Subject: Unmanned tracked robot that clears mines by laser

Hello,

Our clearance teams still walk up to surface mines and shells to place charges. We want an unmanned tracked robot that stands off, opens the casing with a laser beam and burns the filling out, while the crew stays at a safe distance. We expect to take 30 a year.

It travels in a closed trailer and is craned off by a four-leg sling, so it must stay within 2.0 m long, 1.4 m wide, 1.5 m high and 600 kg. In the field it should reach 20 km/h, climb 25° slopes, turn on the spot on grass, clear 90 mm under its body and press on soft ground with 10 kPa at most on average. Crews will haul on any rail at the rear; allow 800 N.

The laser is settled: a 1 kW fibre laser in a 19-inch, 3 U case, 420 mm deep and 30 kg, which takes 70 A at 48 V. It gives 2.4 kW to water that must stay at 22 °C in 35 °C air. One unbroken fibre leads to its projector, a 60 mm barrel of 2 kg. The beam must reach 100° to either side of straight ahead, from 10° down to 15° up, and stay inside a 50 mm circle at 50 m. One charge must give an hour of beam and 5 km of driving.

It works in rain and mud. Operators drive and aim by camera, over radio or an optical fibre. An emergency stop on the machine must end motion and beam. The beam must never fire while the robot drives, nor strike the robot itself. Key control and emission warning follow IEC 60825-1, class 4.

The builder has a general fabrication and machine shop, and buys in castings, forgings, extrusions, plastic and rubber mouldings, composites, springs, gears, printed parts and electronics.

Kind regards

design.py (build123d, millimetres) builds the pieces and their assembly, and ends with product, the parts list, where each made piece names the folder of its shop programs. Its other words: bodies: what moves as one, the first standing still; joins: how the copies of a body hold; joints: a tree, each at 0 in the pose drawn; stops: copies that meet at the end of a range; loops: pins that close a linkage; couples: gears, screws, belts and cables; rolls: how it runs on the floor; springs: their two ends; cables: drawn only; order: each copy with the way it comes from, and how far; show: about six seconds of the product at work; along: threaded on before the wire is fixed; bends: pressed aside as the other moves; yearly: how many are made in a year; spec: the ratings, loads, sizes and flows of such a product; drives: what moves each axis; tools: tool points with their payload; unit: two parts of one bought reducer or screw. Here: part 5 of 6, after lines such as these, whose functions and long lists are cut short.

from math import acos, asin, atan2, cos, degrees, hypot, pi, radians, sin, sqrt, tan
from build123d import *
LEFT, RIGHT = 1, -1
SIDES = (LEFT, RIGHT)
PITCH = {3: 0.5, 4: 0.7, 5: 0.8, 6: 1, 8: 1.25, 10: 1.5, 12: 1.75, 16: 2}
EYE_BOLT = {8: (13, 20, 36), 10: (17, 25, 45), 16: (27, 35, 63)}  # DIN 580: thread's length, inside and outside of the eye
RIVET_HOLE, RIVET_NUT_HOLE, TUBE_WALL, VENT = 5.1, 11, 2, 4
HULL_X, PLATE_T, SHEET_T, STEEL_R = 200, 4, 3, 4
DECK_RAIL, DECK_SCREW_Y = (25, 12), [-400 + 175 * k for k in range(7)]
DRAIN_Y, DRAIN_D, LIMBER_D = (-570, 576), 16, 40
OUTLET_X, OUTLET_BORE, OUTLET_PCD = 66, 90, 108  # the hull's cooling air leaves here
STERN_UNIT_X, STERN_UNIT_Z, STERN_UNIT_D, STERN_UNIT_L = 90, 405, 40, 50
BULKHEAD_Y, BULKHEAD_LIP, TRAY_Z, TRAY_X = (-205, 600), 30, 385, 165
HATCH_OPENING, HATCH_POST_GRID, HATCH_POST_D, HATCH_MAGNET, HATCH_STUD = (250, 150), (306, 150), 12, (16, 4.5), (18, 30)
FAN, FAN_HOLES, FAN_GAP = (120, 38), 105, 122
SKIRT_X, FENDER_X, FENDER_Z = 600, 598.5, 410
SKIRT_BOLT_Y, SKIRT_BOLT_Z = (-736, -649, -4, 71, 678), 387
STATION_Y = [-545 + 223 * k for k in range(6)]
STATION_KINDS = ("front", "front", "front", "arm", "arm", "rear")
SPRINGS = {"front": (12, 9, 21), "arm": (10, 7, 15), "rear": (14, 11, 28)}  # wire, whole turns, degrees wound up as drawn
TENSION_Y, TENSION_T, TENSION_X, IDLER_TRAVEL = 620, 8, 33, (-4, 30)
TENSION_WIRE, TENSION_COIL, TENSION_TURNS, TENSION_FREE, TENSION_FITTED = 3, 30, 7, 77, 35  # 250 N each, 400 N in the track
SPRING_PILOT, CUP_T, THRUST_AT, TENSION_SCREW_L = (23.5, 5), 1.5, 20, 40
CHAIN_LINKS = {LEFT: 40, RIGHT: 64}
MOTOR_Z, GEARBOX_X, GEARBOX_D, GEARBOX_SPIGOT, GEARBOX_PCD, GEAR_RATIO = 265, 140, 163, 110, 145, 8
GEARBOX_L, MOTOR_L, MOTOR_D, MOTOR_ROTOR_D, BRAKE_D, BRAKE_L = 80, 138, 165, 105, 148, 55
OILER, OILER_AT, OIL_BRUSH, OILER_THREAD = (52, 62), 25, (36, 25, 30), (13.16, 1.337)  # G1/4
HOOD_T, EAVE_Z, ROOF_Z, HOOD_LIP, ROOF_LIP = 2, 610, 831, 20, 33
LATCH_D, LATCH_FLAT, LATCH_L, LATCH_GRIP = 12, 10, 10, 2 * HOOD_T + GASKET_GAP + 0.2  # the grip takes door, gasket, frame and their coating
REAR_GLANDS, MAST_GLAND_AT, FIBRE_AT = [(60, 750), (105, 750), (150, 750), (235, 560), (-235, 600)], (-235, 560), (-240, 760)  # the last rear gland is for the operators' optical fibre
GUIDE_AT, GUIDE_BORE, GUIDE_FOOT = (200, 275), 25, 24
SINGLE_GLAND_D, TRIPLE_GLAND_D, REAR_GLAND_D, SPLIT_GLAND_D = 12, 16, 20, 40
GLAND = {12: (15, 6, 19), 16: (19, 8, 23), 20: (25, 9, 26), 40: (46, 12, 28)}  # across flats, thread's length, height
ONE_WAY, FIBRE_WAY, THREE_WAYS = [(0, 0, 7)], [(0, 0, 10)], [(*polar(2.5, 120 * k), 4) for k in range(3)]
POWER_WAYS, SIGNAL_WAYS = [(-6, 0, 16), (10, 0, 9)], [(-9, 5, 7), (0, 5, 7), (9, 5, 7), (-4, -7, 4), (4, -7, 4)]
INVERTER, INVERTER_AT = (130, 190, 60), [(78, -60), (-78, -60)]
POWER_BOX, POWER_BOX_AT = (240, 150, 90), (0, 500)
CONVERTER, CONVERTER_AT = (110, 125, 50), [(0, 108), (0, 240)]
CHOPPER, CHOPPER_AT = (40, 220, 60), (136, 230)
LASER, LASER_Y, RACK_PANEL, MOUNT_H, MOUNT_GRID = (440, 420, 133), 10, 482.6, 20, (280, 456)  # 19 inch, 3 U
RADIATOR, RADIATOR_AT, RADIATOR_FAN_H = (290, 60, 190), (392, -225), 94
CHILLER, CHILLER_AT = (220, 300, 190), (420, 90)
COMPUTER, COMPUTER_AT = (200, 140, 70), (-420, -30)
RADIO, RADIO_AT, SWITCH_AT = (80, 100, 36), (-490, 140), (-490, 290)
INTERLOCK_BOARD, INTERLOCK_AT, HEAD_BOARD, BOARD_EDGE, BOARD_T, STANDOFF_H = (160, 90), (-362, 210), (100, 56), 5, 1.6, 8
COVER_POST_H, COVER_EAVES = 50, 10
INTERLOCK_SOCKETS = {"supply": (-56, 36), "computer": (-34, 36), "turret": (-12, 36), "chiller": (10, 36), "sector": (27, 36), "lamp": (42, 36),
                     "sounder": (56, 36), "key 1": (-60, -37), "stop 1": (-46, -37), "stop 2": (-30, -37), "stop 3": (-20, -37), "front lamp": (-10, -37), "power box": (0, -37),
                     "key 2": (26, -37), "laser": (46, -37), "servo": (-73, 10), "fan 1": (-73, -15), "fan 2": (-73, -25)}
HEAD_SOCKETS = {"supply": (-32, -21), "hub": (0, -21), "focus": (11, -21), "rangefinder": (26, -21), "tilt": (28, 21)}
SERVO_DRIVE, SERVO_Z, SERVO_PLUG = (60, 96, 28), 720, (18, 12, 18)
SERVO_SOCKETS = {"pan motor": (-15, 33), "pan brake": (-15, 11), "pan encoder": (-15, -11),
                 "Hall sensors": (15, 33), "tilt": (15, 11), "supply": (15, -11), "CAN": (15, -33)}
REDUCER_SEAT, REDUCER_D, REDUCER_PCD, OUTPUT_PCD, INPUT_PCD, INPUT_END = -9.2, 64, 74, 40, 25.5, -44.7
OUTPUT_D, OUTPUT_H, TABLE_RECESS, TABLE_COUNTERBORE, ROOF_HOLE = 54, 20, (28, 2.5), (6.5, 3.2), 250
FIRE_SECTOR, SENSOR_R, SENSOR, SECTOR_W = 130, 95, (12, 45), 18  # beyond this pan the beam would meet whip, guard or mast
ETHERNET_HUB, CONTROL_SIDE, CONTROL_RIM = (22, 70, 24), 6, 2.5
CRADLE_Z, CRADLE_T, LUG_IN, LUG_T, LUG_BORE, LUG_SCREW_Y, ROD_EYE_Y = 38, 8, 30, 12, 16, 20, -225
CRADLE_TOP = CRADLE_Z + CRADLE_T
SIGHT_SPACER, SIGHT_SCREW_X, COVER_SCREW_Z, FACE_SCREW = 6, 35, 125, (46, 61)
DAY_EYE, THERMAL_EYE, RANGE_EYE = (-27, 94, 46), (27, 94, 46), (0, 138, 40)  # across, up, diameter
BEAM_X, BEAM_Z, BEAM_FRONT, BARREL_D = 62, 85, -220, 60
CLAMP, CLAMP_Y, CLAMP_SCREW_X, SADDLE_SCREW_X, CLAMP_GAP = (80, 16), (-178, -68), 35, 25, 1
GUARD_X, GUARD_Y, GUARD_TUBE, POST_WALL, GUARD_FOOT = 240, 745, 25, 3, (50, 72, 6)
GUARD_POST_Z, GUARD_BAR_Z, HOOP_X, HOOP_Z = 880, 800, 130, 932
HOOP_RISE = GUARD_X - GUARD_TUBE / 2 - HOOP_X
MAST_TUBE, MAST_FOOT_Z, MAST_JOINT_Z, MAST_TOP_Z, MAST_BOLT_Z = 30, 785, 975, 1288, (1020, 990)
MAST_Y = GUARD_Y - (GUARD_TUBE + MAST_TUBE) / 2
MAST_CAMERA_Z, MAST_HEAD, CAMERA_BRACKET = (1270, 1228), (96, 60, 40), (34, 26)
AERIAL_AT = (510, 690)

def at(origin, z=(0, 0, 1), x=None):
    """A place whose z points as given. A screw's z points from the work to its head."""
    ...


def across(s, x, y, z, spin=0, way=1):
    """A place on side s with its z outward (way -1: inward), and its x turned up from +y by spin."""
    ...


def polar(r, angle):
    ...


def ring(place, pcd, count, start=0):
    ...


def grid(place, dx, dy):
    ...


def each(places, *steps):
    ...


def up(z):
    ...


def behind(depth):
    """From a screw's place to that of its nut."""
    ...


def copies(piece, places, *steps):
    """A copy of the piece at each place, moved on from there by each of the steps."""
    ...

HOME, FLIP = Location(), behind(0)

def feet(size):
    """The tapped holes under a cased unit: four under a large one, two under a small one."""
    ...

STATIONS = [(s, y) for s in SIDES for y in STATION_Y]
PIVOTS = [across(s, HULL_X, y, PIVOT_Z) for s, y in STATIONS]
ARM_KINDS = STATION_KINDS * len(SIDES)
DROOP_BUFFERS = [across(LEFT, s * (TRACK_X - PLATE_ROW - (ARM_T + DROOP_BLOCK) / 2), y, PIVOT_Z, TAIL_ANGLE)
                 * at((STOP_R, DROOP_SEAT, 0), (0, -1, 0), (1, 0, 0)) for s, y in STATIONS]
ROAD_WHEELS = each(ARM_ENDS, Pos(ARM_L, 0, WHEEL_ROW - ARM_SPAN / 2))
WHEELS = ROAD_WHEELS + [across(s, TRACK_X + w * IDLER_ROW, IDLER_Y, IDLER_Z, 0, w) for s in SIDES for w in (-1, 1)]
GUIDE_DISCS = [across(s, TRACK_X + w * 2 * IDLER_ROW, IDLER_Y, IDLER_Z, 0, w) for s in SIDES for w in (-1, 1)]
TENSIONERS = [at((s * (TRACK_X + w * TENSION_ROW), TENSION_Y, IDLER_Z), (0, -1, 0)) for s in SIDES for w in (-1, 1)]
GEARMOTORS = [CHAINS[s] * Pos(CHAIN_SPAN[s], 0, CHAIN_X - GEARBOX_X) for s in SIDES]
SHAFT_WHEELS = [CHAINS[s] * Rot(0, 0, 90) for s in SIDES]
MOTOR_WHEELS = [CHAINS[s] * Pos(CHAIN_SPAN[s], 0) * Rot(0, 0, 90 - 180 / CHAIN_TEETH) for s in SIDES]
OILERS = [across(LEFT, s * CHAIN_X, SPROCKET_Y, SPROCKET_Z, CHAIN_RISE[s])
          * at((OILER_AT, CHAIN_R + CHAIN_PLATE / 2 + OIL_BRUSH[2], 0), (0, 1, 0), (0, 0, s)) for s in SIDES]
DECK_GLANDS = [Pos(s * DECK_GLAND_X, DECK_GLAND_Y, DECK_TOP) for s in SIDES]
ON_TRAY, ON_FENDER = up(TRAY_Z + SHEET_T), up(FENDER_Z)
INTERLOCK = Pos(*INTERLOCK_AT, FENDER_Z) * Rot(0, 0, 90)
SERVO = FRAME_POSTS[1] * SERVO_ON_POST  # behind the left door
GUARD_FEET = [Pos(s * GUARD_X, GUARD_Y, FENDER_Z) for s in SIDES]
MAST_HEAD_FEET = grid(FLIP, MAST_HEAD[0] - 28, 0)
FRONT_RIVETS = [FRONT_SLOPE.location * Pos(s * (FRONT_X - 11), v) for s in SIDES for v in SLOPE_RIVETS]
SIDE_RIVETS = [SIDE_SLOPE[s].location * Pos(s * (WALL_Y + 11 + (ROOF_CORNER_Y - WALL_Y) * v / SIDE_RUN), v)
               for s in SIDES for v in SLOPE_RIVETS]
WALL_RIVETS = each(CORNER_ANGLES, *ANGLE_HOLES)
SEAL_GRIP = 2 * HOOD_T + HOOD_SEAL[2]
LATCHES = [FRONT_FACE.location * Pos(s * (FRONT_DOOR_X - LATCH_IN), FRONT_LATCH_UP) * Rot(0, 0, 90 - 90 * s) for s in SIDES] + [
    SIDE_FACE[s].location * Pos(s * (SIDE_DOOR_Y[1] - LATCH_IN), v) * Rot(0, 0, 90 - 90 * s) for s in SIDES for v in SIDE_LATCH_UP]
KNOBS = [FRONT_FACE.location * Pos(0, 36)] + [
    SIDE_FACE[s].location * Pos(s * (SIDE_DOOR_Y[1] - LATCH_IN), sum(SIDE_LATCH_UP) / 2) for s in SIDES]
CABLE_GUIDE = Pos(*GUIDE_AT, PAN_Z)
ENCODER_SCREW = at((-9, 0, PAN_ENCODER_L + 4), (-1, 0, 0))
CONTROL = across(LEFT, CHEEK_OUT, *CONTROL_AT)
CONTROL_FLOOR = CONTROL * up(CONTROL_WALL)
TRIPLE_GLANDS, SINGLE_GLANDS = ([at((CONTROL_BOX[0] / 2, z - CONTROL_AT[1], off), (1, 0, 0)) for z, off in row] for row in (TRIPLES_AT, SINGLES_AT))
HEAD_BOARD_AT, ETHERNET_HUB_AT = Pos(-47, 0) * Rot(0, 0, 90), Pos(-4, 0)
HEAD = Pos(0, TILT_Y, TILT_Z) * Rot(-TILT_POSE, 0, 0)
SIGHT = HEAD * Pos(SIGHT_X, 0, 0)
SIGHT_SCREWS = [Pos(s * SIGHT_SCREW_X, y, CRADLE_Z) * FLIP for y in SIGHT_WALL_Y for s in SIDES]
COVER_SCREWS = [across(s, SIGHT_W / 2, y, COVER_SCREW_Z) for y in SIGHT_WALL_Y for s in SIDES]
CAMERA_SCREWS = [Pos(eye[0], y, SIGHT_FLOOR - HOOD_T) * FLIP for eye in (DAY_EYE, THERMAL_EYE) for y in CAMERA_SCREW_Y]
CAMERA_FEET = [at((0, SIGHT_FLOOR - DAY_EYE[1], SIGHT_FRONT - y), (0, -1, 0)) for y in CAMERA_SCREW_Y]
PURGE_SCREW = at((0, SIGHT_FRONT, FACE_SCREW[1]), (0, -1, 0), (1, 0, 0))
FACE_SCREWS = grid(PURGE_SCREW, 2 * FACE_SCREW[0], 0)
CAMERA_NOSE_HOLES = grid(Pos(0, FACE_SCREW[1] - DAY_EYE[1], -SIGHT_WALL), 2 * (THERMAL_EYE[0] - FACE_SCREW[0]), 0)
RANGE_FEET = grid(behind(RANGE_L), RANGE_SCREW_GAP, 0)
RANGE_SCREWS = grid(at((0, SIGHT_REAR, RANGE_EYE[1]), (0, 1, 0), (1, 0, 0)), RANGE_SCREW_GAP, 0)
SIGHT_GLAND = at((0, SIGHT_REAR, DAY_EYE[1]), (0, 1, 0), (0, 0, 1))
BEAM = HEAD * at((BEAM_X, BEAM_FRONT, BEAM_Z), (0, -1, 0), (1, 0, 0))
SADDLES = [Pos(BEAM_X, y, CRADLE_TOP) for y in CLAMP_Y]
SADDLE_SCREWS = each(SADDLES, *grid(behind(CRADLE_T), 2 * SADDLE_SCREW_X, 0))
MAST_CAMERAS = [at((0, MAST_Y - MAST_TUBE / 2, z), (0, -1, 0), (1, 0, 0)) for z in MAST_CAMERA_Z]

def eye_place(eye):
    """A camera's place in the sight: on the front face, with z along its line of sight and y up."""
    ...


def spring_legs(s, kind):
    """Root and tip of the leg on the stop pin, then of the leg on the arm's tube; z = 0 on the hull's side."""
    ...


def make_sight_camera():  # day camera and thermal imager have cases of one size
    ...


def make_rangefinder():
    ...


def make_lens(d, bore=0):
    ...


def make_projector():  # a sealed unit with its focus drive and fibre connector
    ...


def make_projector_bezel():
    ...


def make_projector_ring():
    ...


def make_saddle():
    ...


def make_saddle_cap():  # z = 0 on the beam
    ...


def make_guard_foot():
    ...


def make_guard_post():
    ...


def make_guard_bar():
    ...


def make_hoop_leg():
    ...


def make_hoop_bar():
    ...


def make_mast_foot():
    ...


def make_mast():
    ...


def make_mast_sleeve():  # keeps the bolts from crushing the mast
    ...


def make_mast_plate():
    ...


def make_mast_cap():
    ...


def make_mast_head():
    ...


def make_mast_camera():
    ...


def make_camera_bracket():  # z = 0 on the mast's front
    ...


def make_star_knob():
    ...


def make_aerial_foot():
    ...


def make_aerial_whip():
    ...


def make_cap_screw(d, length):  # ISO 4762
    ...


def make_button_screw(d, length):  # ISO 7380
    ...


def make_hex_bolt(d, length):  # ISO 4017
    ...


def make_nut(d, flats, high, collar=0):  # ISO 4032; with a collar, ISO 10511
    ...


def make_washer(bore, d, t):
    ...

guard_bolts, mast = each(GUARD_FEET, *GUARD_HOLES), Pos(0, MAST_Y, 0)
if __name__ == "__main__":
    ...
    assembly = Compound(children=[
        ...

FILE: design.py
        *copies(make_button_screw(3, 20), [SIGHT], *FACE_SCREWS),  # Sight face screw
        SIGHT * PURGE_SCREW * make_button_screw(3, 8),  # Purge screw-1
        *copies(make_washer(6.4, 12, SIGHT_SPACER), each([SIGHT], *SIGHT_SCREWS), behind(CRADLE_T)),  # Sight spacer
        *copies(make_cap_screw(6, 25), [SIGHT], *SIGHT_SCREWS),  # Sight screw
        *copies(make_button_screw(3, 8), [SIGHT], *COVER_SCREWS),  # Sight cover screw
        SIGHT * eye_place(DAY_EYE) * make_sight_camera(),  # Day camera-1
        SIGHT * eye_place(DAY_EYE) * make_lens(20),  # Day camera lens-1
        SIGHT * eye_place(THERMAL_EYE) * make_sight_camera(),  # Thermal imager-1
        SIGHT * eye_place(THERMAL_EYE) * make_lens(THERMAL_EYE[2] - 7),  # Thermal imager lens-1
        SIGHT * eye_place(RANGE_EYE) * make_rangefinder(),  # Rangefinder-1
        SIGHT * eye_place(RANGE_EYE) * make_lens(RANGE_EYE[2] - 10),  # Rangefinder lens-1
        *copies(make_button_screw(4, 10), [SIGHT], *CAMERA_SCREWS),  # Camera screw
        *copies(make_button_screw(4, 20), [SIGHT], *RANGE_SCREWS),  # Rangefinder screw
        BEAM * make_projector(),  # Projector-1
        BEAM * make_projector_bezel(),  # Projector bezel-1
        BEAM * make_projector_ring(),  # Projector ring-1
        BEAM * make_lens(52),  # Projector window-1
        *copies(make_saddle(), [HEAD], *SADDLES),  # Saddle
        *copies(make_cap_screw(6, 16), [HEAD], *SADDLE_SCREWS),  # Saddle screw
        *copies(make_saddle_cap(), [HEAD * up(BEAM_Z - CRADLE_TOP)], *SADDLES),  # Saddle cap
        *copies(make_cap_screw(4, 30), each([HEAD * up(BEAM_Z - CRADLE_TOP + 20.5)], *SADDLES), *grid(HOME, 2 * CLAMP_SCREW_X, 0)),  # Saddle cap screw

        *copies(make_guard_foot(), GUARD_FEET),  # Guard foot
        *copies(make_hex_bolt(8, 25), guard_bolts, up(GUARD_FOOT[2])),  # Guard bolt
        *copies(make_nut(8, 13, 6.8, 2.4), guard_bolts, behind(SHEET_T + GUARD_FOOT[2])),  # Guard nut
        *copies(make_guard_post(), GUARD_FEET, up(GUARD_FOOT[2])),  # Guard post
        across(LEFT, GUARD_TUBE / 2 - GUARD_X, GUARD_Y, GUARD_BAR_Z, 90) * make_guard_bar(),  # Guard bar-1
        *copies(make_hoop_leg(), [at((s * (HOOP_X + HOOP_RISE), GUARD_Y, HOOP_Z - HOOP_RISE), (-s, 0, 1), (s, 0, 1)) for s in SIDES]),  # Hoop leg
        across(LEFT, -HOOP_X, GUARD_Y, HOOP_Z, 90) * make_hoop_bar(),  # Hoop bar-1
        mast * up(MAST_FOOT_Z) * make_mast_foot(),  # Mast foot-1
        mast * up(MAST_JOINT_Z) * make_mast(),  # Mast-1
        *copies(make_mast_sleeve(), [across(LEFT, -MAST_TUBE / 2, MAST_Y, z) for z in MAST_BOLT_Z]),  # Mast sleeve
        *copies(make_mast_plate(), grid(mast * up(MAST_JOINT_Z), MAST_TUBE + PLATE_T, 0)),  # Mast plate
        *copies(make_hex_bolt(8, 50), [across(RIGHT, MAST_TUBE / 2 + PLATE_T, MAST_Y, z) for z in MAST_BOLT_Z]),  # Mast bolt
        across(LEFT, MAST_TUBE / 2 + PLATE_T, MAST_Y, MAST_BOLT_Z[0]) * make_nut(8, 13, 6.8, 2.4),  # Mast nut-1
        across(LEFT, MAST_TUBE / 2 + PLATE_T, MAST_Y, MAST_BOLT_Z[1]) * make_star_knob(),  # Mast knob-1
        mast * up(MAST_TOP_Z) * make_mast_cap(),  # Mast cap-1
        mast * up(MAST_TOP_Z + PLATE_T) * make_mast_head(),  # Navigation aerial-1
        *copies(make_button_screw(5, 12), [mast * up(MAST_TOP_Z)], *MAST_HEAD_FEET),  # Mast head screw
        *copies(make_camera_bracket(), MAST_CAMERAS),  # Camera bracket
        *copies(make_mast_camera(), MAST_CAMERAS, up(HOOD_T)),  # Mast camera
        *copies(make_cap_screw(5, 12), [at((0, MAST_Y - MAST_TUBE / 2 + TUBE_WALL, z), (0, 1, 0)) for z in MAST_CAMERA_Z]),  # Mast camera screw
        ON_FENDER * Pos(*AERIAL_AT) * make_aerial_foot(),  # Aerial foot-1
        ON_FENDER * Pos(*AERIAL_AT) * make_aerial_whip(),  # Aerial whip-1
    ])


# ---- Product ----

OLIVE, DARK, BLACK, TAN, ZINC, RUBBER = "#4d5142 paint", "#33362e paint", "#1b1c1d paint", "#8c7a52 paint", "zinc steel", "black rubber"
S235, S355, SHEET_ALU, BAR_ALU = "mild steel S235", "structural steel S355", "aluminium 5052-H32", "aluminium 6061-T6"
UP, DOWN, FORE, AFT, OUT = (0, 0, 1), (0, 0, -1), (0, -1, 0), (0, 1, 0), {s: (s, 0, 0) for s in SIDES}
HANDS = [(1, LEFT, "left"), (2, RIGHT, "right")]
DOORS = [(1, "front door", "Front door-1"), (2, "left door", "Side door-1"), (3, "right door", "Side door-2")]

ARMS, WHEEL_NUMBERS = range(1, len(STATIONS) + 1), range(1, len(WHEELS) + 1)
APPROACH = 700
HUB_PARTS = ("Chain wheel", "End washer", "End bolt")
HEAD_UP, HEAD_AFT = Plane(HEAD).z_dir, Plane(HEAD).y_dir
GEARMOTOR = "brushless traction motor 48 V 5 kW, 16 N m, 6800 rpm, with planetary gearbox 8 to 1, 24 V brake of 20 N m and encoder"
PAN_REDUCER = "strain wave reducer, hollow unit 17, 100 to 1, 24 N m, bore 19"
PAN_MOTOR = "frameless torque motor 24 V, 60 x 10, bore 33, 0.5 N m, potted, with Hall sensors"
PAN_BRAKE = "hollow-shaft holding brake 1 N m, spring-applied, 24 V, bore 17"
PAN_ENCODER = "hollow-shaft absolute encoder, 20 bit, bore 12, with its own bearings and a flexible stator coupling"
ACTUATOR = "ball screw linear actuator 24 V, 300 N, 600 N peak, 50 mm/s, stroke 100, with brake and encoder, IP66"
TRACK = "corded rubber track, moulded to order by a track maker, 380 wide, 80 pitches of 41, with steel clips"
PROJECTOR = "laser beam projector 1 kW with focus drive and QBH socket"
COOLER = "refrigerant condenser 2.2 kW with two guarded high-pressure fans, each 48 V 60 W, 440 m3/h, 600 Pa"
SERVO_UNIT = "two-axis servo drive 24 V, 10 A peak an axis, with Hall and encoder inputs, brake outputs, CAN and keyed plugs"
LATCH, HINGE = "quarter-turn wing latch with detent", "torque hinge 64 x 69, 3 N m, stops at 140 degrees"
DAY_CAMERA, THERMAL_IMAGER = "zoom camera, powered over Ethernet, 4 W", "thermal imager, powered over Ethernet, 3 W"
RANGEFINDER = "laser rangefinder 12 V 2 W"
STOP_BUTTON = "mushroom emergency stop button 22 mm with 2 NC contacts, IP65"
KEY_SWITCH, LAMP, AERIAL = "key switch 22 mm, 2 NO", "signal lamp 22 mm, 24 V 0.5 W", "whip aerial on a magnet foot"


def made(material, finish, *names):
    return {name: {"folder": name.lower().replace(" ", "_"), "material": material, "finish": finish} for name in names}


def standard(code, *names, finish=ZINC):
    return {name: {"bought": code, "finish": finish} for name in names}


def bought(what, material, finish, grams, *threads, **more):
    return {"bought": what, "material": material, "finish": finish, "grams": grams, "threads": list(threads), **more}


def thread(d, start, end, male=True, pitch=0, place=HOME):
    ends = [(place * up(z)).position for z in (start, end)]
    return {"male": male, "d": d, "pitch": pitch or PITCH[d], "from": ends[0], "to": ends[1]}


def tapped(places, d, depth):
    return [thread(d, 0, -depth, False, place=place) for place in places]


def flange_bolt(d, length, grams, finish):
    return bought(f"hex flange bolt M{d} x {length}, class 8.8, DIN 6921", "steel", finish, grams, thread(d, 0, -length))


def rivet(grip):
    return bought(f"blind rivet ISO 15977 4.8 x {grip + grip % 2 + 4}, black", "aluminium AlMg3.5", BLACK, 1.2, set=True)


def cased(what, size, grams, finish="aluminium"):
    return bought(what, "aluminium", finish, grams, *tapped(feet(size), 5, 10))


def gland(d, ways, grams):
    what = f"{'split' if d == SPLIT_GLAND_D else 'nylon'} cable gland M{d} x 1.5 without locknut, slit insert for cables of "
    return bought(what + ", ".join(str(way[2]) for way in ways), "PA6", "black plastic", grams, thread(d, 0, -GLAND[d][1], pitch=1.5))


def panel_device(what, head, finish, block):
    return {head: bought(what, "PA6", finish, 28, thread(22, -0.5, -13, pitch=1.5)),
            block: bought(what, "PA6", "grey plastic", 32, thread(22, 0, 11, False, 1.5))}


def of(names, *numbers):
    """Copy names: of("Tyre, Key", 1, 2) gives Tyre-1, Tyre-2, Key-1 and Key-2."""
    return [f"{name}-{k}" for name in names.split(", ") for k in numbers or [1]]


def run(names, count, batch=1):
    """The first so many copies, or a later batch of as many."""
    return of(names, *range((batch - 1) * count + 1, batch * count + 1))


def joined(kind, first, second):
    """Joins two lists of copies in step; each copy of the shorter list takes its share of the longer."""
    count = max(len(first), len(second))
    return [[first[k * len(first) // count], second[k * len(second) // count], kind] for k in range(count)]


def hinge(name, on, place, axis=OUT[LEFT], **more):
    return {"name": name, "type": "hinge", "on": on, "moves": name, "at": place.position, "axis": axis, **more}


def put(names, way=UP, travel=60):
    return {"put": names, "from": way, "travel": travel}


def inside(names, way, y):
    """A step for pieces that are lowered into the open hull, taken along to y, and fitted from that way."""
    return {"put": names, "path": [Vector(way) * 70, (0, -380 - y, 0) if y < BULKHEAD_Y[0] else (0, 200 - y, 150), (0, 0, 420)]}


def by_hatch(names, s, *last):
    """A step for pieces that are lowered through the hatch and taken across to the chain drive on side s, and then make their last moves."""
    return {"put": names, "path": [*last, (-s * 110, 0, 0), (0, 10, 0), (0, 0, 420)]}


def group(name, first, *rest):
    return {"group": name, "steps": [{"put": first}, *rest]}


def set_in(name, places, first=1, travel=40):
    """Steps that bring each copy down the z of its place; those that come the same way share a step."""
    ways = {}
    for k, place in enumerate(places, first):
        ways.setdefault(tuple(round(v, 5) for v in Plane(place).z_dir), []).append(f"{name}-{k}")
    return [put(names, way, travel) for way, names in ways.items()]


def cable(d, *corners, finish=RUBBER, sweep=0):
    """A cable round its corners, each (x, y, z) on the hull or (x, y, z, body); a bend begins sweep before its corner."""
    nodes = [((*corner, "hull")[3], Vector(corner[:3])) for corner in corners]
    through = []
    for k, ((on, a), (to, b)) in enumerate(zip(nodes, nodes[1:])):
        way, length = (b - a).normalized(), (b - a).length
        start, end = (min(sweep or 5 * d, length) * bend for bend in (k > 0, k < len(nodes) - 2))
        if start + end < length - d:
            through += [[on, a + way * start, way], [to, b - way * end, way]]
        else:
            through.append([on if end else to, a + way * (length * start / (start + end)), way])
    return {"d": d, "finish": finish, "through": through}


def wheel_group(k):
    way = Plane(WHEELS[k - 1]).z_dir
    return group(f"wheel {k}", of("Wheel hub", k), *[put(of(names, k), way) for names in ("Tyre", "Wheel bearing inner, Wheel bearing outer", "Hub circlip")])


def bogie_steps(k):
    """A trailing arm is welded, bushed and given its spring, bar and wheels. A clamp holds the spring wound until the arm is bolted to the hull."""
    s, y = STATIONS[k - 1]

    def both(name, travel=60):
        return [put([name.format(n)], way, travel) for n, way in ((2 * k - 1, OUT[-s]), (2 * k, OUT[s]))]

    return [wheel_group(2 * k - 1), wheel_group(2 * k), group(f"spring {k}", [ARM_SPRINGS[k - 1]], *both("Spring seat-{}")),
            group(f"bogie {k}", of("Arm tube", k), put(of("Stop plate", k), OUT[-s]), put(of("Arm plate", k), OUT[s]), *both("Wheel stub-{}"),
                  *both("Arm boss-{}", 80), put(of("Droop block", k), OUT[-s]), *both("Arm bush-{}", 80),
                  put(of("Droop buffer", k), Plane(DROOP_BUFFERS[k - 1]).z_dir, 140), put([f"@spring {k}"], UP, 140),
                  put(of("Pivot bar", k), OUT[s], 400), *both("@wheel {}"), *both("Wheel circlip-{}")),
            put([f"@bogie {k}"], OUT[s], 420), inside(of("Inner pivot bolt", k), OUT[-s], y)]


def gearmotor_steps(k, s, hand):
    keyway = Plane(MOTOR_WHEELS[k - 1]).x_dir
    return [group(f"{hand} gearmotor", of("Gearbox, Gearbox output, Traction motor, Traction rotor, Traction brake, Traction encoder", k),
                  *[put([key], keyway * way, 90) for key, way in zip(run("Key", 2, k + 2), SIDES)],
                  put(of("Chain wheel", k + 2), OUT[s]), put(of("Gearbox circlip", k), OUT[s]), put(of("Lantern", k), OUT[s])),
            {"put": [f"@{hand} gearmotor"], "path": [(-s * (DECK_RAIL[0] + 0.5), 0, 0), (0, 62 + 62 * s, 60), (0, 0, 320)]},
            {"put": run("Slot cover", 4, k), "path": [(s * 20, 0, 0), (0, 30, 4), (s * 420, 0, 0)]}, put(run("Gearbox bolt", 4, k), OUT[s], 90)]


def housing_steps(k, s, hand):
    return [group(f"{hand} housing", of("Bearing housing", k), put(of("Shaft bearing inner, Shaft bearing outer", k), OUT[-s]),
                  put(of("Housing circlip", k), OUT[-s]), put(of("Shaft seal", k), OUT[s])),
            put([f"@{hand} housing"], OUT[s], 420), by_hatch(run("Housing screw", 4, k), s)]


def shaft_steps(k, s, hand):
    out, inward, keyway, lift = OUT[s], OUT[-s], Plane(SHAFT_WHEELS[k - 1]).x_dir, Plane(OILERS[k - 1]).z_dir
    return [group(f"{hand} shaft", of("Drive tube", k), put(of("Track sprocket", 2 * k - 1), inward), put(of("Track sprocket", 2 * k), out),
                  put(of("Inner stub shaft", k), inward), put(of("Outer stub shaft", k), out), put(of("Cap bearing inner, Cap bearing outer", k), out)),
            put([f"@{hand} shaft"], out, 480), by_hatch(of("Shaft circlip", k), s),
            *[by_hatch([key], s, keyway * way * 10) for key, way in zip(run("Key", 2, k), SIDES)],
            *[by_hatch(of(name, k), s) for name in HUB_PARTS], {"put": of(f"{hand.title()} chain"), "in_place": "threaded"},
            by_hatch(of("Oil brush", k), s), by_hatch(of("Chain oiler", k), s, lift * 15)]


def roller_steps(k, s, hand):
    return [group(f"{hand} roller", of("Return roller", k),
                  *[put(of("Roller bearing inner, Roller bearing outer", n), way) for n, way in ((2 * k - 1, OUT[-s]), (2 * k, OUT[s]))]),
            put(of("Roller axle", k), OUT[s], 70), put(of("Roller bolt", k), OUT[-s], 70),
            put([f"@{hand} roller"], OUT[s], 70), put(of("Roller circlip", k), OUT[s], 70)]


def track_steps(k, s, hand):
    """With the idler still out, the track hangs slack enough to be looped over teeth and wheels. The tension springs go in tied short."""
    out, inward, idler = OUT[s], OUT[-s], len(ROAD_WHEELS) + 2 * k
    ends = [put(names, way, 170) for n, way in ((2 * k - 1, inward), (2 * k, out)) for names in (
        [f"@wheel {len(ROAD_WHEELS) + n}"], of("End spacer", 2 * n - 1), of("Guide disc", n), of("End spacer", 2 * n))]
    return [wheel_group(idler - 1), wheel_group(idler),
            group(f"{hand} idler", of("Idler axle", k), put(of("Idler spacer", k), out, 260), *ends,
                  *[put(run(name, 2, k), FORE, 80) for name in ("Thrust pad", "Tension spring", "Spring cup")]),
            put(of("Track", k) + run("Track clips", 2, k), out, 420), put([f"@{hand} idler"], out, 420),
            group(f"{hand} skirt", of(f"{hand.title()} skirt"),
                  put(of("Tension bracket", 2 * k) + run("Skirt socket", len(STATION_Y), k) + run("Cap nut", 4, k), inward)),
            put([f"@{hand} skirt"], out, 80), put(run("Skirt bolt", len(SKIRT_BOLT_Y), k) + run("Outer pivot bolt", len(STATION_Y), k), out),
            group(f"{hand} cap", of("Bearing cap", k), put(of("Cap ring", k), inward)), put([f"@{hand} cap"], out), put(run("Cap bolt", 4, k), out),
            *[{"put": run(name, 2, k), "path": [(0, -THRUST_AT - 8, 0), (0, 0, 25), (s * 420, 0, 0)]} for name in ("Tension nut", "Tension screw")]]


def door_steps(k, name, door):
    way = Plane(KNOBS[k - 1]).z_dir
    return [group(name, [door], put(run("Hinge fixed leaf, Hinge door leaf", 2, k), way), put(run("Door rivet", 4, k), way),
                  put(of("Door knob", k), way), put(of("Knob screw", k) + of("Sill seal") * (k == 1), -way),
                  put(run("Latch barrel, Latch wing", 2, k), way), put(run("Latch nut", 2, k), -way)),
            put([f"@{name}"], way), put(run("Hinge rivet", 4, k), way),
            {"put": run("Latch cam", 2, k), "path": [-way * 20, (0, 400 if k == 1 else -200, 0), (0, 0, -450)]}]


def spring_ends(k):
    tips = [(PIVOTS[k - 1] * Pos(tip)).position for _, tip in spring_legs(STATIONS[k - 1][0], ARM_KINDS[k - 1])]
    return {"copy": ARM_SPRINGS[k - 1], "from": ["hull", tips[0]], "to": [f"arm {k}", tips[1]]}


def tension_ends(k):
    cup, pad = ((TENSIONERS[k - 1] * up(-TENSION_T - CUP_T - z)).position for z in (0, TENSION_FITTED))
    return {"copy": f"Tension spring-{k}", "from": ["hull", cup], "to": [IDLER_ENDS[k - 1], pad]}


def motor_cables(s):
    """Phases, brake lead and encoder lead from an inverter down to its gearmotor."""
    y, face = GEARMOTORS[SIDES.index(s)].position.Y, INVERTER_AT[0][1] - INVERTER[1] / 2
    return [cable(18, (s * 45, face, 425), (s * 45, y, 425), (s * 45, y, MOTOR_Z + MOTOR_D / 2), finish="#d9651e plastic"),
            cable(5, (s * 22, face, 400 + 6 * s), (s * 22, -215, 400 + 6 * s), (-s * 120, y, 400 + 6 * s), (-s * 120, y, MOTOR_Z + BRAKE_D / 2)),
            cable(5, (s * 30, face, 400 + 6 * s), (s * 30, -195, 400 + 6 * s), (-s * 139, y, 400 + 6 * s), (-s * 139, y, MOTOR_Z + 29))]


def to_interlock(socket, z):
    """The last corners of a cable that comes down from z beside the interlock board's cover, and goes under it to a socket."""
    x, y = INTERLOCK_SOCKETS[socket]
    beside = (x - 30, y) if "fan" in socket or socket == "servo" else (x, y + 30 * y / abs(y))
    return on_body("hull", INTERLOCK, (*beside, z - FENDER_Z), (*beside, 42), (x, y, 42), (x, y, STANDOFF_H + BOARD_T))


def up_mast(k):
    """The corners of one of three leads from the computer, through their gland, to below the mast."""
    (x, z), (dx, dz), side = MAST_GLAND_AT, THREE_WAYS[k][:2], MAST_LEAD_X[k]
    return [(-462 + side, 40, 460), (-462 + side, 200, 460), (-440 + side, 300, 520), (x - dx, 310, z + dz), (x - dx, 420, z + dz),
            (side, MAST_Y + 9.5, z + dz)]


def from_servo(socket, y):
    """The first two corners of a cable that leaves a plug of the servo drive and runs forward to y."""
    plug = (SERVO * Pos(*SERVO_SOCKETS[socket], SERVO_DRIVE[2] + SERVO_PLUG[2])).position
    return [tuple(plug), (plug.X, y, plug.Z)]


def fan_cable(fan, y):
    """The lead of a condenser's fan to the chiller; those of the right side cross the hood at y."""
    x, front, z = (fan * up(FAN[1])).position
    if x > 0:
        return cable(5, (x, front, z), (x, CHILLER_FRONT, z))
    return cable(5, (x, front, z), (x, y, z), (x, y, 650), (-331, y, 740), (390, y, 740), (390, y, y + 660), (390, CHILLER_FRONT, y + 660))


def from_facet(place, x=0):
    """The first two corners of a cable that leaves a lamp or stop on the hood's front."""
    return on_body("hull", place, *[(x, 0, -HOOD_T - depth) for depth in (45, 75)])


def from_head_board(socket):
    """The first two corners of a cable that leaves a socket of the head board and passes over the Ethernet hub."""
    return on_body("pan", CONTROL_FLOOR * HEAD_BOARD_AT, *[(*HEAD_SOCKETS[socket], z) for z in (STANDOFF_H + BOARD_T, LEAD_H)])


def from_hub(port):
    return on_body("pan", CONTROL_FLOOR * ETHERNET_HUB_AT, *[(0, 28 - 14 * port, z) for z in (ETHERNET_HUB[2], LEAD_H)])


def through_deck(gland, way, *heights):
    x, y, _ = (DECK_GLANDS[gland] * Pos((POWER_WAYS, SIGNAL_WAYS)[gland][way][:2])).position
    return [(x, y, z) for z in heights]


def through_triple(k, way, reach):
    return on_body("pan", CONTROL * TRIPLE_GLANDS[k], *[(*THREE_WAYS[way][:2], z) for z in (-30, reach)])


def to_sight(way, *ends):
    """Corners from the top gland, in a loop to the sight's, and on to a unit in there."""
    loop = on_body("tilt", SIGHT * SIGHT_GLAND, *[(*THREE_WAYS[way][:2], z) for z in (220 + 5 * way, -24)])
    return [*through_triple(0, way, 156 + 5 * way), *loop, *on_body("tilt", SIGHT, *ends)]


def along_roof(k):
    """Corners from a single gland, through the roof's guide and a bight that pays out as the head pans, into the hood."""
    (x, z), (dx, dz) = REAR_GLANDS[k], polar(4.5, 120 * k)
    guide = on_body("hull", CABLE_GUIDE, *[(dx, y, GUIDE_BORE / 2 + 4 + dz) for y in (-58, 125)])
    return [*on_body("pan", CONTROL * SINGLE_GLANDS[k], (0, 0, 76)), *guide,
            (260 - 8 * k, 560, 835), (260 - 8 * k, 640, 620), (x, 480, 620), (x, 440, z), (x, 300 - 10 * k, z)]


def on_body(body, place, *points):
    return [(*(place * Pos(p)).position, body) for p in points]


ARM_SPRINGS = [copy for _, _, hand in HANDS for kind in SPRINGS for copy in run(f"{hand.title()} {kind} spring", STATION_KINDS.count(kind))]
IDLER_ENDS = [f"{hand} idler" for _, _, hand in HANDS for _ in SIDES]
WHEEL_CARRIERS = [f"arm {k}" for k in ARMS for _ in SIDES] + IDLER_ENDS
ARM_PLATES = [plate for k in ARMS for plate in of("Stop plate, Arm plate", k)]
HULL_SIDES, FENDERS, SKIRTS = of("Left hull side, Right hull side"), of("Left fender, Right fender"), of("Left skirt, Right skirt")
SIDE_PANELS, CHEEKS = of("Left side panel, Right side panel"), of("Left yoke cheek, Right yoke cheek")
SEAM_RIVETS = run("Hood rivet", len(WALL_RIVETS + SIDE_RIVETS + FRONT_RIVETS))[len(WALL_RIVETS):]
BOX_REAR, BOX_FRONT = (POWER_BOX_AT[1] + s * POWER_BOX[1] / 2 for s in SIDES)
CHILLER_TOP, CHILLER_FRONT, RADIATOR_REAR = FENDER_Z + CHILLER[2], CHILLER_AT[1] - CHILLER[1] / 2, RADIATOR_AT[1] + RADIATOR[1] / 2
MAST_LEAD_X = (0, -7, 7)
LEAD_H = 46

product = {
    "name": "Tracked laser demining robot",
    "yearly": 30,
    "pieces": {
        **made(S235, OLIVE, "Belly", "Left hull side", "Right hull side", "Nose shelf", "Nose cover", "Tow cheek", "Bulkhead", "Deck rail",
               "Battery rail", "Left fender", "Right fender", "Hatch long bar", "Hatch short bar", "Fender rail", "Left skirt", "Right skirt",
               "Bump block", "Pivot socket", "Skirt socket", "Tension bracket", "Frame foot", "Frame post", "Frame beam", "Frame rail",
               "Deck bar", "Oiler bracket", "Ring gusset", "Guard pad", "Hatch plinth", "Hatch stud"),
        **made(S355, OLIVE, "Stop pin", "Stop stay"),
        **made(S235, BLACK, "Guard foot", "Guard bar", "Hoop leg", "Hoop bar", "Mast foot", "Mast", "Mast sleeve", "Mast plate", "Mast cap"),
        **made(S235, ZINC, "Idler spacer", "End spacer", "Spring cup", "Slot cover"),
        **made(S355, BLACK, "Arm tube", "Arm boss", "Arm plate", "Stop plate", "Droop block", "Wheel stub", "Guard post"),
        **made(S355, TAN, "Drive tube", "Track sprocket", "Inner stub shaft", "Outer stub shaft"),
        **made("hardened shaft steel", "blackened steel", "Pivot bar"),  # a hard skin for the bushes; the threads lie in its soft core
        **made("alloy steel 42CrMo4", "blackened steel", "Idler axle"),  # ground bar, bought quenched and tempered
        **made("steel C45", ZINC, "Roller axle", "Thrust pad", "Pan shaft", "Tilt shaft"),
        **made("spring steel", BLACK, "Left front spring", "Left arm spring", "Left rear spring", "Right front spring", "Right arm spring",
               "Right rear spring", "Tension spring"),
        **made(SHEET_ALU, OLIVE, "Hatch lid", "Hatch grille", "Left side panel", "Right side panel", "Louvre panel", "Rear panel", "Left facet", "Right facet",
               "Soffit", "Front frame", "Roof", "Front door", "Side door", "Mud flap strip", "Filter holder", "Seal strip", "Deck", "Service cover"),
        **made(SHEET_ALU, DARK, "Sight floor", "Sight cover", "Hinge shim"),
        **made(SHEET_ALU, BLACK, "Camera bracket"),
        **made(SHEET_ALU, "aluminium", "Power tray", "Board cover"),
        **made("aluminium 6063-T6", OLIVE, "Cross rail", "Side rail", "Corner angle"),
        **made(BAR_ALU, OLIVE, "Hatch post", "Bearing cap", "Roof plate"),
        **made(BAR_ALU, DARK, "Turntable", "Yoke block", "Yoke tie", "Left yoke cheek", "Right yoke cheek", "Control box", "Clevis", "Cradle",
               "Control lid", "Tilt lug", "Sight face", "Sight back", "Saddle", "Saddle cap"),
        **made(BAR_ALU, "aluminium", "Bearing housing", "Lantern", "Pan housing", "Pan cover"),
        **made("stainless steel 304", "stainless steel", "Encoder shaft"),
        **made("PA6-GF30", "#26282a plastic", "Wheel hub"),
        **made("acetal (POM)", "black plastic", "Return roller", "Guide disc", "Spring seat"),
        **made("rubber NR", RUBBER, "Tyre", "Mud flap"),
        **made("rubber EPDM", RUBBER, "Hood seal"),
        **made("foam", "black foam", "Deck gasket", "Service gasket", "Control gasket", "Side gasket", "Front gasket"),  # closed-cell EPDM
        **made("felt", "grey felt", "Pan seal"),
        **made("FR4", "#1d5c33 plastic", "Interlock board", "Head board"),

        "Track": bought(TRACK, "rubber", RUBBER, 13000),
        "Track clips": bought(TRACK, "steel", "steel", 1000),
        "Gearbox": bought(GEARMOTOR, "steel", "steel", 3600, *tapped(ring(FLIP, GEARBOX_PCD, 4), 8, 18)),
        "Gearbox output": bought(GEARMOTOR, "steel", "steel", 2200),
        "Traction motor": bought(GEARMOTOR, "aluminium", BLACK, 5800),
        "Traction rotor": bought(GEARMOTOR, "steel", "steel", 3000),
        "Traction brake": bought(GEARMOTOR, "steel", ZINC, 3600),
        "Traction encoder": bought(GEARMOTOR, "aluminium", "aluminium", 100),
        **{f"{hand.title()} chain": bought(f"roller chain 10B-2, duplex, {CHAIN_LINKS[s]} pitches", "steel", "grey steel", 29 * CHAIN_LINKS[s])
           for _, s, hand in HANDS},
        "Chain wheel": bought("duplex sprocket 10B-2, 19 teeth, hardened, bore 30 H7, two keyways 8", "steel C45", "blackened steel", 1230),
        "Key": bought("parallel key 8 x 7 x 40, form A", "steel C45", "steel", 17),
        "Chain oiler": bought("automatic single-point lubricator, 60 ml of chain oil over six months, G1/4", "PA6", "white plastic", 115,
                              thread(OILER_THREAD[0], SHEET_T, -8, pitch=OILER_THREAD[1])),
        "Oil brush": bought("oiling brush 36 x 25, G1/4", "PA6", "black plastic", 25, thread(OILER_THREAD[0], 0, -10, False, OILER_THREAD[1])),
        "End washer": bought("large washer ISO 7093 M12", "steel", ZINC, 22),
        "Shaft seal": bought("rotary shaft seal 40 x 62 x 7, type AS, nbr", "rubber", RUBBER, 27),
        "Shaft bearing inner": bought("ball bearing 6207-2RS", "bearing steel", "steel", 90),
        "Shaft bearing outer": bought("ball bearing 6207-2RS", "bearing steel", "steel", 200),
        "Arm bush": bought("flanged plain bush 20 x 23 x 16.5, flange 30, plastic", "PA6", "dark grey plastic", 3),
        **dict.fromkeys(("Bump stop", "Droop buffer"), bought(
            "polyurethane bump stop 20 x 15, 90 Shore A, with stud M6 x 18", "polyurethane rubber", RUBBER, 12, thread(6, 0, -18))),
        "Cap nut": bought("hexagon weld nut DIN 929 M8", "steel", OLIVE, 6, thread(8, 0, 6.5, False)),
        **dict.fromkeys(("Wheel circlip", "Roller circlip"), bought(
            "external circlip DIN 471 for a 20 shaft", "spring steel", "blackened steel", 1.3)),
        "Shaft circlip": bought("external circlip DIN 471 for a 35 shaft", "spring steel", "blackened steel", 4),
        "Gearbox circlip": bought("external circlip DIN 471 for a 30 shaft", "spring steel", "blackened steel", 3.3),
        "Hub circlip": bought("internal circlip DIN 472 for a 47 bore", "spring steel", "blackened steel", 6),
        "Housing circlip": bought("internal circlip DIN 472 for a 72 bore", "spring steel", "blackened steel", 18),

        "Battery": bought("lithium iron phosphate battery 51.2 V 8 kWh, 250 A, 400 A peak, with protection and thermistors", "steel", "#27435f paint", 70000),
        "Power box": cased("contactor box 48 V 250 A with main and laser contactors, fuses and precharge", POWER_BOX, 3000, "grey paint"),
        "Battery isolator": bought("battery isolator switch 60 V 300 A, panel mount with gasket, IP67", "PA6", "red plastic", 260,
                                   thread(STERN_UNIT_D, 0, -14, pitch=1.5)),
        "Charging socket": bought("charging socket 60 V 60 A, touch-proof, with cap and gasket, IP67", "PA6", "black plastic", 170,
                                  thread(STERN_UNIT_D, 0, -14, pitch=1.5)),
        "Inverter": cased("motor inverter 48 V (75 V at most), 125 A, 300 A peak, with brake output, encoder input and CAN", INVERTER, 2200),
        "Converter": cased("DC converter 48 V (75 V at most) to 24 V 20 A", CONVERTER, 1200),
        "Braking chopper": cased("braking chopper 48 V with resistor, powered by its bus, clamps at 62 V, 400 A, 30 kJ a stop", CHOPPER, 1200),
        "Laser source": bought("water-cooled fibre laser 1 kW, supply 48 V 70 A, 19 inch 3 U", "steel", "light grey paint", 30000),
        "Laser mount": bought("rubber buffer mount 25 x 20 M6, stud 18 mm and tapped hole", "steel and bonded elastomer", "black paint", 26,
                              thread(6, 0, -18), *tapped([up(MOUNT_H)], 6, 6)),
        "Radiator": cased(COOLER, RADIATOR, 2300, BLACK),
        "Radiator seal": bought("self-adhesive foam strip 10 x 25", "foam", "black foam", 8),
        "Fan": bought(COOLER, "PBT", "black plastic", 380),
        "Chiller": cased("compressor chiller 48 V (75 V at most) 25 A with its fans' outputs, cools 2.6 kW at 22 C, with pump, 3 litre tank and flow switch",
                         CHILLER, 14000),
        "Computer": cased("fanless vehicle computer 24 V 40 W with CAN, powered Ethernet and satellite receiver", COMPUTER, 2000, BLACK),
        "Radio": cased("radio modem, powered over Ethernet, 12 W", RADIO, 350),
        "Fibre converter": cased("fibre-optic Ethernet converter, powered over Ethernet, 4 W", RADIO, 300),
        **panel_device(STOP_BUTTON, "Stop button", "red plastic", "Stop contacts"),
        **panel_device(KEY_SWITCH, "Key switch", "chrome", "Key contacts"),
        **panel_device(LAMP, "Warning lamp", "orange plastic", "Lamp holder"),
        **panel_device("panel sounder 22 mm, 24 V 0.5 W, 95 dB, IP65", "Sounder", "black plastic", "Sounder body"),
        "Navigation aerial": bought("satellite navigation aerial", "ASA", "black plastic", 220, *tapped(MAST_HEAD_FEET, 5, 10)),
        "Mast camera": bought("driving camera, powered over Ethernet, 3 W", "aluminium", BLACK, 110, *tapped([FLIP], 5, 12)),
        "Aerial foot": bought(AERIAL, "steel", BLACK, 520),
        "Aerial whip": bought(AERIAL, "stainless steel", "stainless steel", 110),

        "Pan reducer": bought(PAN_REDUCER, "steel", "steel", 680),
        "Pan reducer output": bought(PAN_REDUCER, "steel", "steel", 200, *tapped(ring(up(OUTPUT_H), OUTPUT_PCD, 12), 3, 4.5)),
        "Pan reducer input": bought(PAN_REDUCER, "steel", "steel", 120, *tapped(ring(behind(REDUCER_SEAT - INPUT_END), INPUT_PCD, 6), 3, 4.5)),
        "Pan stator": bought(PAN_MOTOR, "laminated silicon steel", "steel", 68),
        "Pan windings": bought(PAN_MOTOR, "copper, potted", "copper", 70),
        "Pan Hall sensors": bought(PAN_MOTOR, "FR4", "#1d5c33 plastic", 4),
        "Pan rotor": bought(PAN_MOTOR, "steel ring with neodymium magnets", "nickel", 54),
        "Pan brake": bought(PAN_BRAKE, "steel", ZINC, 330),
        "Pan brake disc": bought(PAN_BRAKE, "steel", "steel", 40),
        "Pan encoder": bought(PAN_ENCODER, "aluminium", BLACK, 50),
        "Pan encoder ring": bought(PAN_ENCODER, "stainless steel", "steel", 38, *tapped([ENCODER_SCREW], 3, 3)),
        "Pan buffer": bought("rubber buffer sleeve 14 x 9.6 x 6", "rubber", RUBBER, 0.6),
        "Sector sensor": bought("inductive sensor M12 x 1, 24 V, PNP, normally open, 3 mm on aluminium", "brass", "nickel", 25,
                                thread(SENSOR[0], 0, -SENSOR[1], pitch=1)),
        "Dowel": bought("hardened dowel pin 4 m6 x 12, steel, ISO 8734", "steel", "steel", 1.18),
        "Tilt wave washer": bought("wave spring washer for a 32 bore, 31.6 x 26.4 x 0.4, 50 N", "spring steel", "blackened steel", 0.7, flexible=True),
        "Sight seal": bought("self-adhesive EPDM strip 12 x 1", "rubber", RUBBER, 2.5),
        "Tilt cylinder": bought(ACTUATOR, "aluminium", BLACK, 900),
        "Tilt cylinder rod": bought(ACTUATOR, "stainless steel", "dark grey paint", 280),
        "Tilt encoder": bought("magnetic absolute encoder 5 V, 16 bit", "aluminium", BLACK, 60),
        "Servo drive": bought(SERVO_UNIT, "aluminium", BLACK, 220),
        "Servo plug": bought(SERVO_UNIT, "PA6", "green plastic", 5),
        "Ethernet hub": bought("five-port switching Ethernet hub, 24 V, with powered ports, 15 W", "aluminium", BLACK, 60),
        "Ground camera": bought("bullet camera, powered over Ethernet, 2 W", "aluminium", BLACK, 90),
        **{name: bought(what, "aluminium", BLACK, 450, *tapped(CAMERA_FEET, 4, 9), *tapped(CAMERA_NOSE_HOLES, 3, 10)) for name, what in (
            ("Day camera", DAY_CAMERA), ("Thermal imager", THERMAL_IMAGER))},
        "Rangefinder": bought(RANGEFINDER, "aluminium", BLACK, 300, *tapped(RANGE_FEET, 4, 10)),
        "Day camera lens": bought(DAY_CAMERA, "glass", "#1f6fc4 plastic", 3),
        "Thermal imager lens": bought(THERMAL_IMAGER, "germanium", "#62656c plastic", 19),
        "Rangefinder lens": bought(RANGEFINDER, "glass", "#101216 plastic", 5),
        "Projector": bought(PROJECTOR, "aluminium", "aluminium", 1700),
        "Projector bezel": bought(PROJECTOR, "aluminium", DARK, 90),
        "Projector ring": bought(PROJECTOR, "brass", "#c9b48a paint", 95),
        "Projector window": bought(PROJECTOR, "glass", "#c9b53a plastic", 15),

        "Hinge fixed leaf": bought(HINGE, "steel", BLACK, 42),
        "Hinge door leaf": bought(HINGE, "steel", BLACK, 56),
        "Latch barrel": bought(LATCH, "zinc", BLACK, 7, thread(LATCH_D, 0, -LATCH_L, pitch=1)),
        "Latch nut": bought(LATCH, "steel", ZINC, 1.2, thread(LATCH_D, 0, 2.5, False, 1)),
        "Latch wing": bought(LATCH, "zinc", BLACK, 15),
        "Latch cam": bought(LATCH, "steel", ZINC, 6),
        "Door knob": bought("ball knob 20, M5", "bakelite", "black plastic", 6, *tapped([FLIP], 5, 9)),
        "Mast knob": bought("star knob 40, M8", "PA6", "black plastic", 22, *tapped([FLIP], 8, 14)),
        "Hatch filter": bought("open-cell air filter mat 336 x 190 x 15", "foam", "black foam", 24),
        "Hull fan": bought("axial fan 120 x 38, 24 V 12 W, IP55", "PBT", "black plastic", 280),
        "Outlet vent": bought("mushroom vent, bore 90, with insect screen and gasket", "ASA", "black plastic", 130,
                              *tapped(ring(FLIP, OUTLET_PCD, 4, 45), 4, 8)),
        "Drain valve": bought("one-way drain plug M16 x 1.5 with sealing ring", "brass", "nickel", 34, thread(DRAIN_D, 0, -11, pitch=1.5)),
        "Drain nut": bought("castellated drain locknut M16 x 1.5", "brass", "nickel", 4, thread(DRAIN_D, 0, 4, False, 1.5)),
        "Cable gland": gland(SINGLE_GLAND_D, ONE_WAY, 4),
        "Triple gland": gland(TRIPLE_GLAND_D, THREE_WAYS, 8),
        "Rear gland": gland(REAR_GLAND_D, ONE_WAY, 13),
        "Mast gland": gland(REAR_GLAND_D, THREE_WAYS, 13),
        "Fibre gland": gland(SPLIT_GLAND_D, FIBRE_WAY, 55),
        "Power gland": gland(SPLIT_GLAND_D, POWER_WAYS, 55),
        "Signal gland": gland(SPLIT_GLAND_D, SIGNAL_WAYS, 55),
        "Rear gland nut": bought("locknut M20 x 1.5", "PA6", "black plastic", 2, thread(REAR_GLAND_D, 0, 6, False, 1.5)),
        **dict.fromkeys(("Stern nut", "Fibre gland nut", "Deck gland nut"), bought(
            "locknut M40 x 1.5", "PA6", "black plastic", 8, thread(SPLIT_GLAND_D, 0, 7, False, 1.5))),
        "Cable guide": bought("rubber-lined P-clip 25 x 12, M5", "steel", BLACK, 12),
        "Sill seal": bought("self-adhesive foam strip 8 x 8", "foam", "black foam", 4),
        "Louvre filter": bought("open-cell air filter mat 266 x 170 x 15", "foam", "black foam", 18),
        "Hatch magnet": bought("ferrite pot magnet 16 x 4.5 with stud M6 x 8, 20 N", "steel", ZINC, 7,
                               thread(6, HATCH_MAGNET[1], HATCH_MAGNET[1] + 8)),
        **{name: bought(f"eye bolt DIN580 M{d}, {kg} kg, steel C15E", "steel", finish, grams, thread(d, 0, -EYE_BOLT[d][0]))
           for name, d, kg, grams, finish in (("Lifting eye", 16, 700, 279, ZINC), ("Tow ring", 10, 230, 93, "grey steel"),
                                              ("Lashing eye", 8, 140, 47, BLACK))},
        "Hatch eye": bought("forged weld-on eye 20 with a plain spigot 8 x 13, steel S235", "steel", OLIVE, 47),
        "Skirt rivet nut": bought("blind rivet nut M8, flat head, sheet 0.5-3, steel", "steel", ZINC, 6.7, thread(8, -8.5, -16.5, False)),
        "Clevis pin": bought("shoulder screw ISO 7379 M6, shoulder 8 x 30", "steel", "blackened steel", 19, thread(6, -30, -41)),
        "Standoff": bought("male-female hexagon standoff M3 x 8 + 3.5", "brass", "brass", 1.6, thread(3, 0, -3.5), *tapped([up(STANDOFF_H)], 3, 6)),
        "Cover standoff": bought("male-female hexagon standoff M3 x 50 + 6", "brass", "brass", 11, thread(3, 0, -6), *tapped([up(COVER_POST_H)], 3, 6)),
        **dict.fromkeys(("Deck spacer", "Service spacer"), bought("steel spacer 6.4 x 12 x 2", "steel", ZINC, 1.3)),
        "Eye spacer": bought("steel spacer 8.4 x 16 x 2", "steel", ZINC, 2.3),
        "Sight spacer": bought("aluminium spacer 6.4 x 12 x 6", "aluminium", "aluminium", 1.3),
        "Tilt shim": bought("shim washer DIN 988 15 x 21 x 1", "steel", "steel", 1.3),
        "Skirt bolt": flange_bolt(8, 25, 19, "grey steel"),
        "Roof bolt": flange_bolt(8, 20, 17, BLACK),
        "Outer pivot bolt": flange_bolt(12, 25, 46, "grey steel"),
        **dict.fromkeys(("Inner pivot bolt", "Roller bolt"), flange_bolt(12, 25, 46, ZINC)),
        **dict.fromkeys(("Hood rivet", "Door rivet"), rivet(2 * HOOD_T)),
        "Hinge rivet": rivet(4 * HOOD_T),
        "Seal rivet": rivet(SEAL_GRIP),
        "Mud flap rivet": rivet(2 * SHEET_T + HOOD_T),
        **standard("BEARING 6204", "Wheel bearing inner", "Wheel bearing outer", "Cap bearing inner", "Cap bearing outer", finish="steel"),
        **standard("BEARING 6004", "Roller bearing inner", "Roller bearing outer", finish="steel"),
        **standard("BEARING 6002", "Tilt bearing inner", "Tilt bearing outer", finish="steel"),
        **standard("BEARING 6803", "Tail bearing inner", "Tail bearing outer", finish="steel"),
        **standard("MAGNET 6x3", "Tilt encoder magnet"),
        **standard("ORING 46.5x2", "Cap ring", finish=RUBBER),
        **standard("CLINCH M5", "Tray nut", "Hood nut", "Grille nut", "Guide nut"),
        **standard("CLINCH M6", "Laser mount nut", "Service nut"),
        **standard("STUD M5x30", "Filter stud"),
        **standard("DIN466 M5", "Filter nut"),
        **standard("ISO4032 M8", "Tension nut"),
        **standard("ISO4032 M16", "Lifting eye nut"),
        **standard("ISO4035 M12x1", "Sensor nut"),
        **standard("ISO10511 M4", "Hull fan nut"),
        **standard("ISO7040 M8", "Guard nut", "Mast nut"),
        **standard("ISO7040 M10", "Tow ring nut", "Frame nut"),
        **standard("ISO4017 M8x16", "Cap bolt"),
        **standard("ISO4017 M8x20", "Housing screw"),
        **standard("ISO4017 M8x25", "Guard bolt"),
        **standard("ISO4017 M8x50", "Mast bolt"),
        **standard("ISO4017 M8x40", "Tension screw"),
        **standard("ISO4017 M8x70", "Gearbox bolt"),
        **standard("ISO4017 M10x25", "Frame bolt"),
        **standard("ISO4017 M12x25", "End bolt"),
        **standard("ISO4026 M3x3", "Encoder screw"),
        **standard("ISO4762 M3x10", "Tilt encoder screw", "Turntable screw"),
        **standard("ISO4762 M3x16", "Reducer screw"),
        **standard("ISO4762 M3x20", "Pan shaft screw"),
        **standard("ISO4762 M3x45", "Pan brake screw"),
        **standard("ISO4762 M4x12", "Ground camera screw"),
        **standard("ISO4762 M4x16", "Pan cover screw"),
        **standard("ISO4762 M4x30", "Saddle cap screw"),
        **standard("ISO4762 M4x50", "Hull fan screw"),
        **standard("ISO4762 M5x14", "Control box screw"),
        **standard("ISO4762 M5x30", "Hood screw"),
        **standard("ISO4762 M5x12", "Mast camera screw"),
        **standard("ISO4762 M6x10", "Laser screw", "Pan stop"),
        **standard("ISO4762 M6x16", "Saddle screw"),
        **standard("ISO4762 M6x25", "Sight screw"),
        **standard("ISO4762 M6x30", "Block screw"),
        **standard("ISO4762 M8x16", "Battery screw"),
        **standard("ISO7380 M3x6", "Board screw", "Ethernet hub screw"),
        **standard("ISO7380 M3x8", "Sight cover screw", "Servo drive screw"),
        **standard("ISO7380 M3x8", "Purge screw", finish="blackened steel"),
        **standard("ISO7380 M3x20", "Sight face screw", finish="blackened steel"),
        **standard("ISO7380 M4x10", "Camera screw", "Outlet screw"),
        **standard("ISO7380 M4x20", "Rangefinder screw", "Control lid screw"),
        **standard("ISO7380 M5x10", "Tray screw", "Tray unit screw", "Fender unit screw", "Knob screw", "Grille screw", "Guide screw"),
        **standard("ISO7380 M5x12", "Mast head screw"),
        **standard("ISO7380 M5x16", "Upper clevis screw"),
        **standard("ISO7380 M5x20", "Lower clevis screw"),

        **standard("ISO7380 M6x12", "Deck screw", "Service screw"),
        **standard("ISO7380 M6x20", "Lug screw"),
        **standard("ISO10642 M5x20", "Cheek screw"),
        **standard("ISO10642 M8x20", "Pan housing screw"),
    },
    "bodies": {
        "hull": [],
        **{f"{hand} track": run("Track sprocket, Key", 2, k) + of(
            "Drive tube, Inner stub shaft, Outer stub shaft, Shaft bearing inner, Shaft circlip, Cap bearing inner, "
            "Chain wheel, End washer, End bolt", k) for k, _, hand in HANDS},
        **{f"{hand} gearbox": of("Gearbox output, Gearbox circlip", k) + of("Chain wheel", k + 2) + run("Key", 2, k + 2) for k, _, hand in HANDS},
        **{f"{hand} rotor": of("Traction rotor", k) for k, _, hand in HANDS},
        **{f"{hand} roller": of("Return roller", k) + run("Roller bearing outer", 2, k) for k, _, hand in HANDS},
        **{f"arm {k}": of("Arm tube, Arm plate, Stop plate, Droop block, Droop buffer", k)
           + run("Arm boss, Arm bush, Wheel stub, Wheel bearing inner, Wheel circlip", 2, k) for k in ARMS},
        **{f"{hand} idler": of("Idler axle, Idler spacer", k) + run("End spacer", 4, k) + run("Thrust pad", 2, k)
           + run("Wheel bearing inner", 2, len(ARMS) + k) for k, _, hand in HANDS},
        **{f"guide {k}": of("Guide disc", k) for k, _ in enumerate(GUIDE_DISCS, 1)},
        **{f"wheel {k}": of("Wheel hub, Tyre, Wheel bearing outer, Hub circlip", k) for k in WHEEL_NUMBERS},
        **{name: [door, *of("Door knob, Knob screw", k), *run("Hinge door leaf, Latch barrel, Latch nut", 2, k), *run("Door rivet", 4, k),
                  *of("Sill seal") * (k == 1)] for k, name, door in DOORS},
        **{f"latch {k}": of("Latch wing, Latch cam", k) for k in range(1, len(LATCHES) + 1)},
        "pan": [*of("Pan reducer output, Pan encoder ring, Encoder shaft, Turntable, Ground camera, Control box, Control lid, "
                    "Head board, Ethernet hub, Control gasket, Encoder screw, Tilt encoder, Tilt wave washer, Clevis, Clevis pin"), *CHEEKS,
                *run("Yoke block, Yoke tie, Ground camera screw, Ethernet hub screw, Lower clevis screw, Tilt bearing outer, "
                     "Tilt encoder screw, Triple gland", 2),
                *run("Control box screw", 3), *run("Block screw, Control lid screw, Cable gland", 4), *run("Standoff, Board screw", 4, 2),
                *run("Dowel", 6), *run("Turntable screw, Cheek screw", 12)],
        "pan rotor": of("Pan reducer input, Pan shaft, Pan rotor, Tail bearing inner, Pan brake disc") + run("Pan shaft screw", 6),
        "tilt": [*of("Cradle, Tilt shaft, Tilt encoder magnet, Sight floor, Sight face, Sight back, Sight cover, Day camera, Day camera lens, "
                     "Thermal imager, Thermal imager lens, Rangefinder, Rangefinder lens, Projector, Projector bezel, Projector ring, Projector window"),
                 *of("Purge screw"), *of("Clevis, Clevis pin", 2), *of("Triple gland", 3), *of("Dowel", 7, 8, 9, 10),
                 *run("Tilt lug, Tilt bearing inner, Tilt shim, Upper clevis screw, Rangefinder screw, Sight seal, Sight face screw, Saddle, Saddle cap", 2),
                 *run("Lug screw, Sight spacer, Sight screw, Sight cover screw, Camera screw, Saddle screw, Saddle cap screw", 4)],
        "cylinder": of("Tilt cylinder"),
        "rod": of("Tilt cylinder rod"),
    },
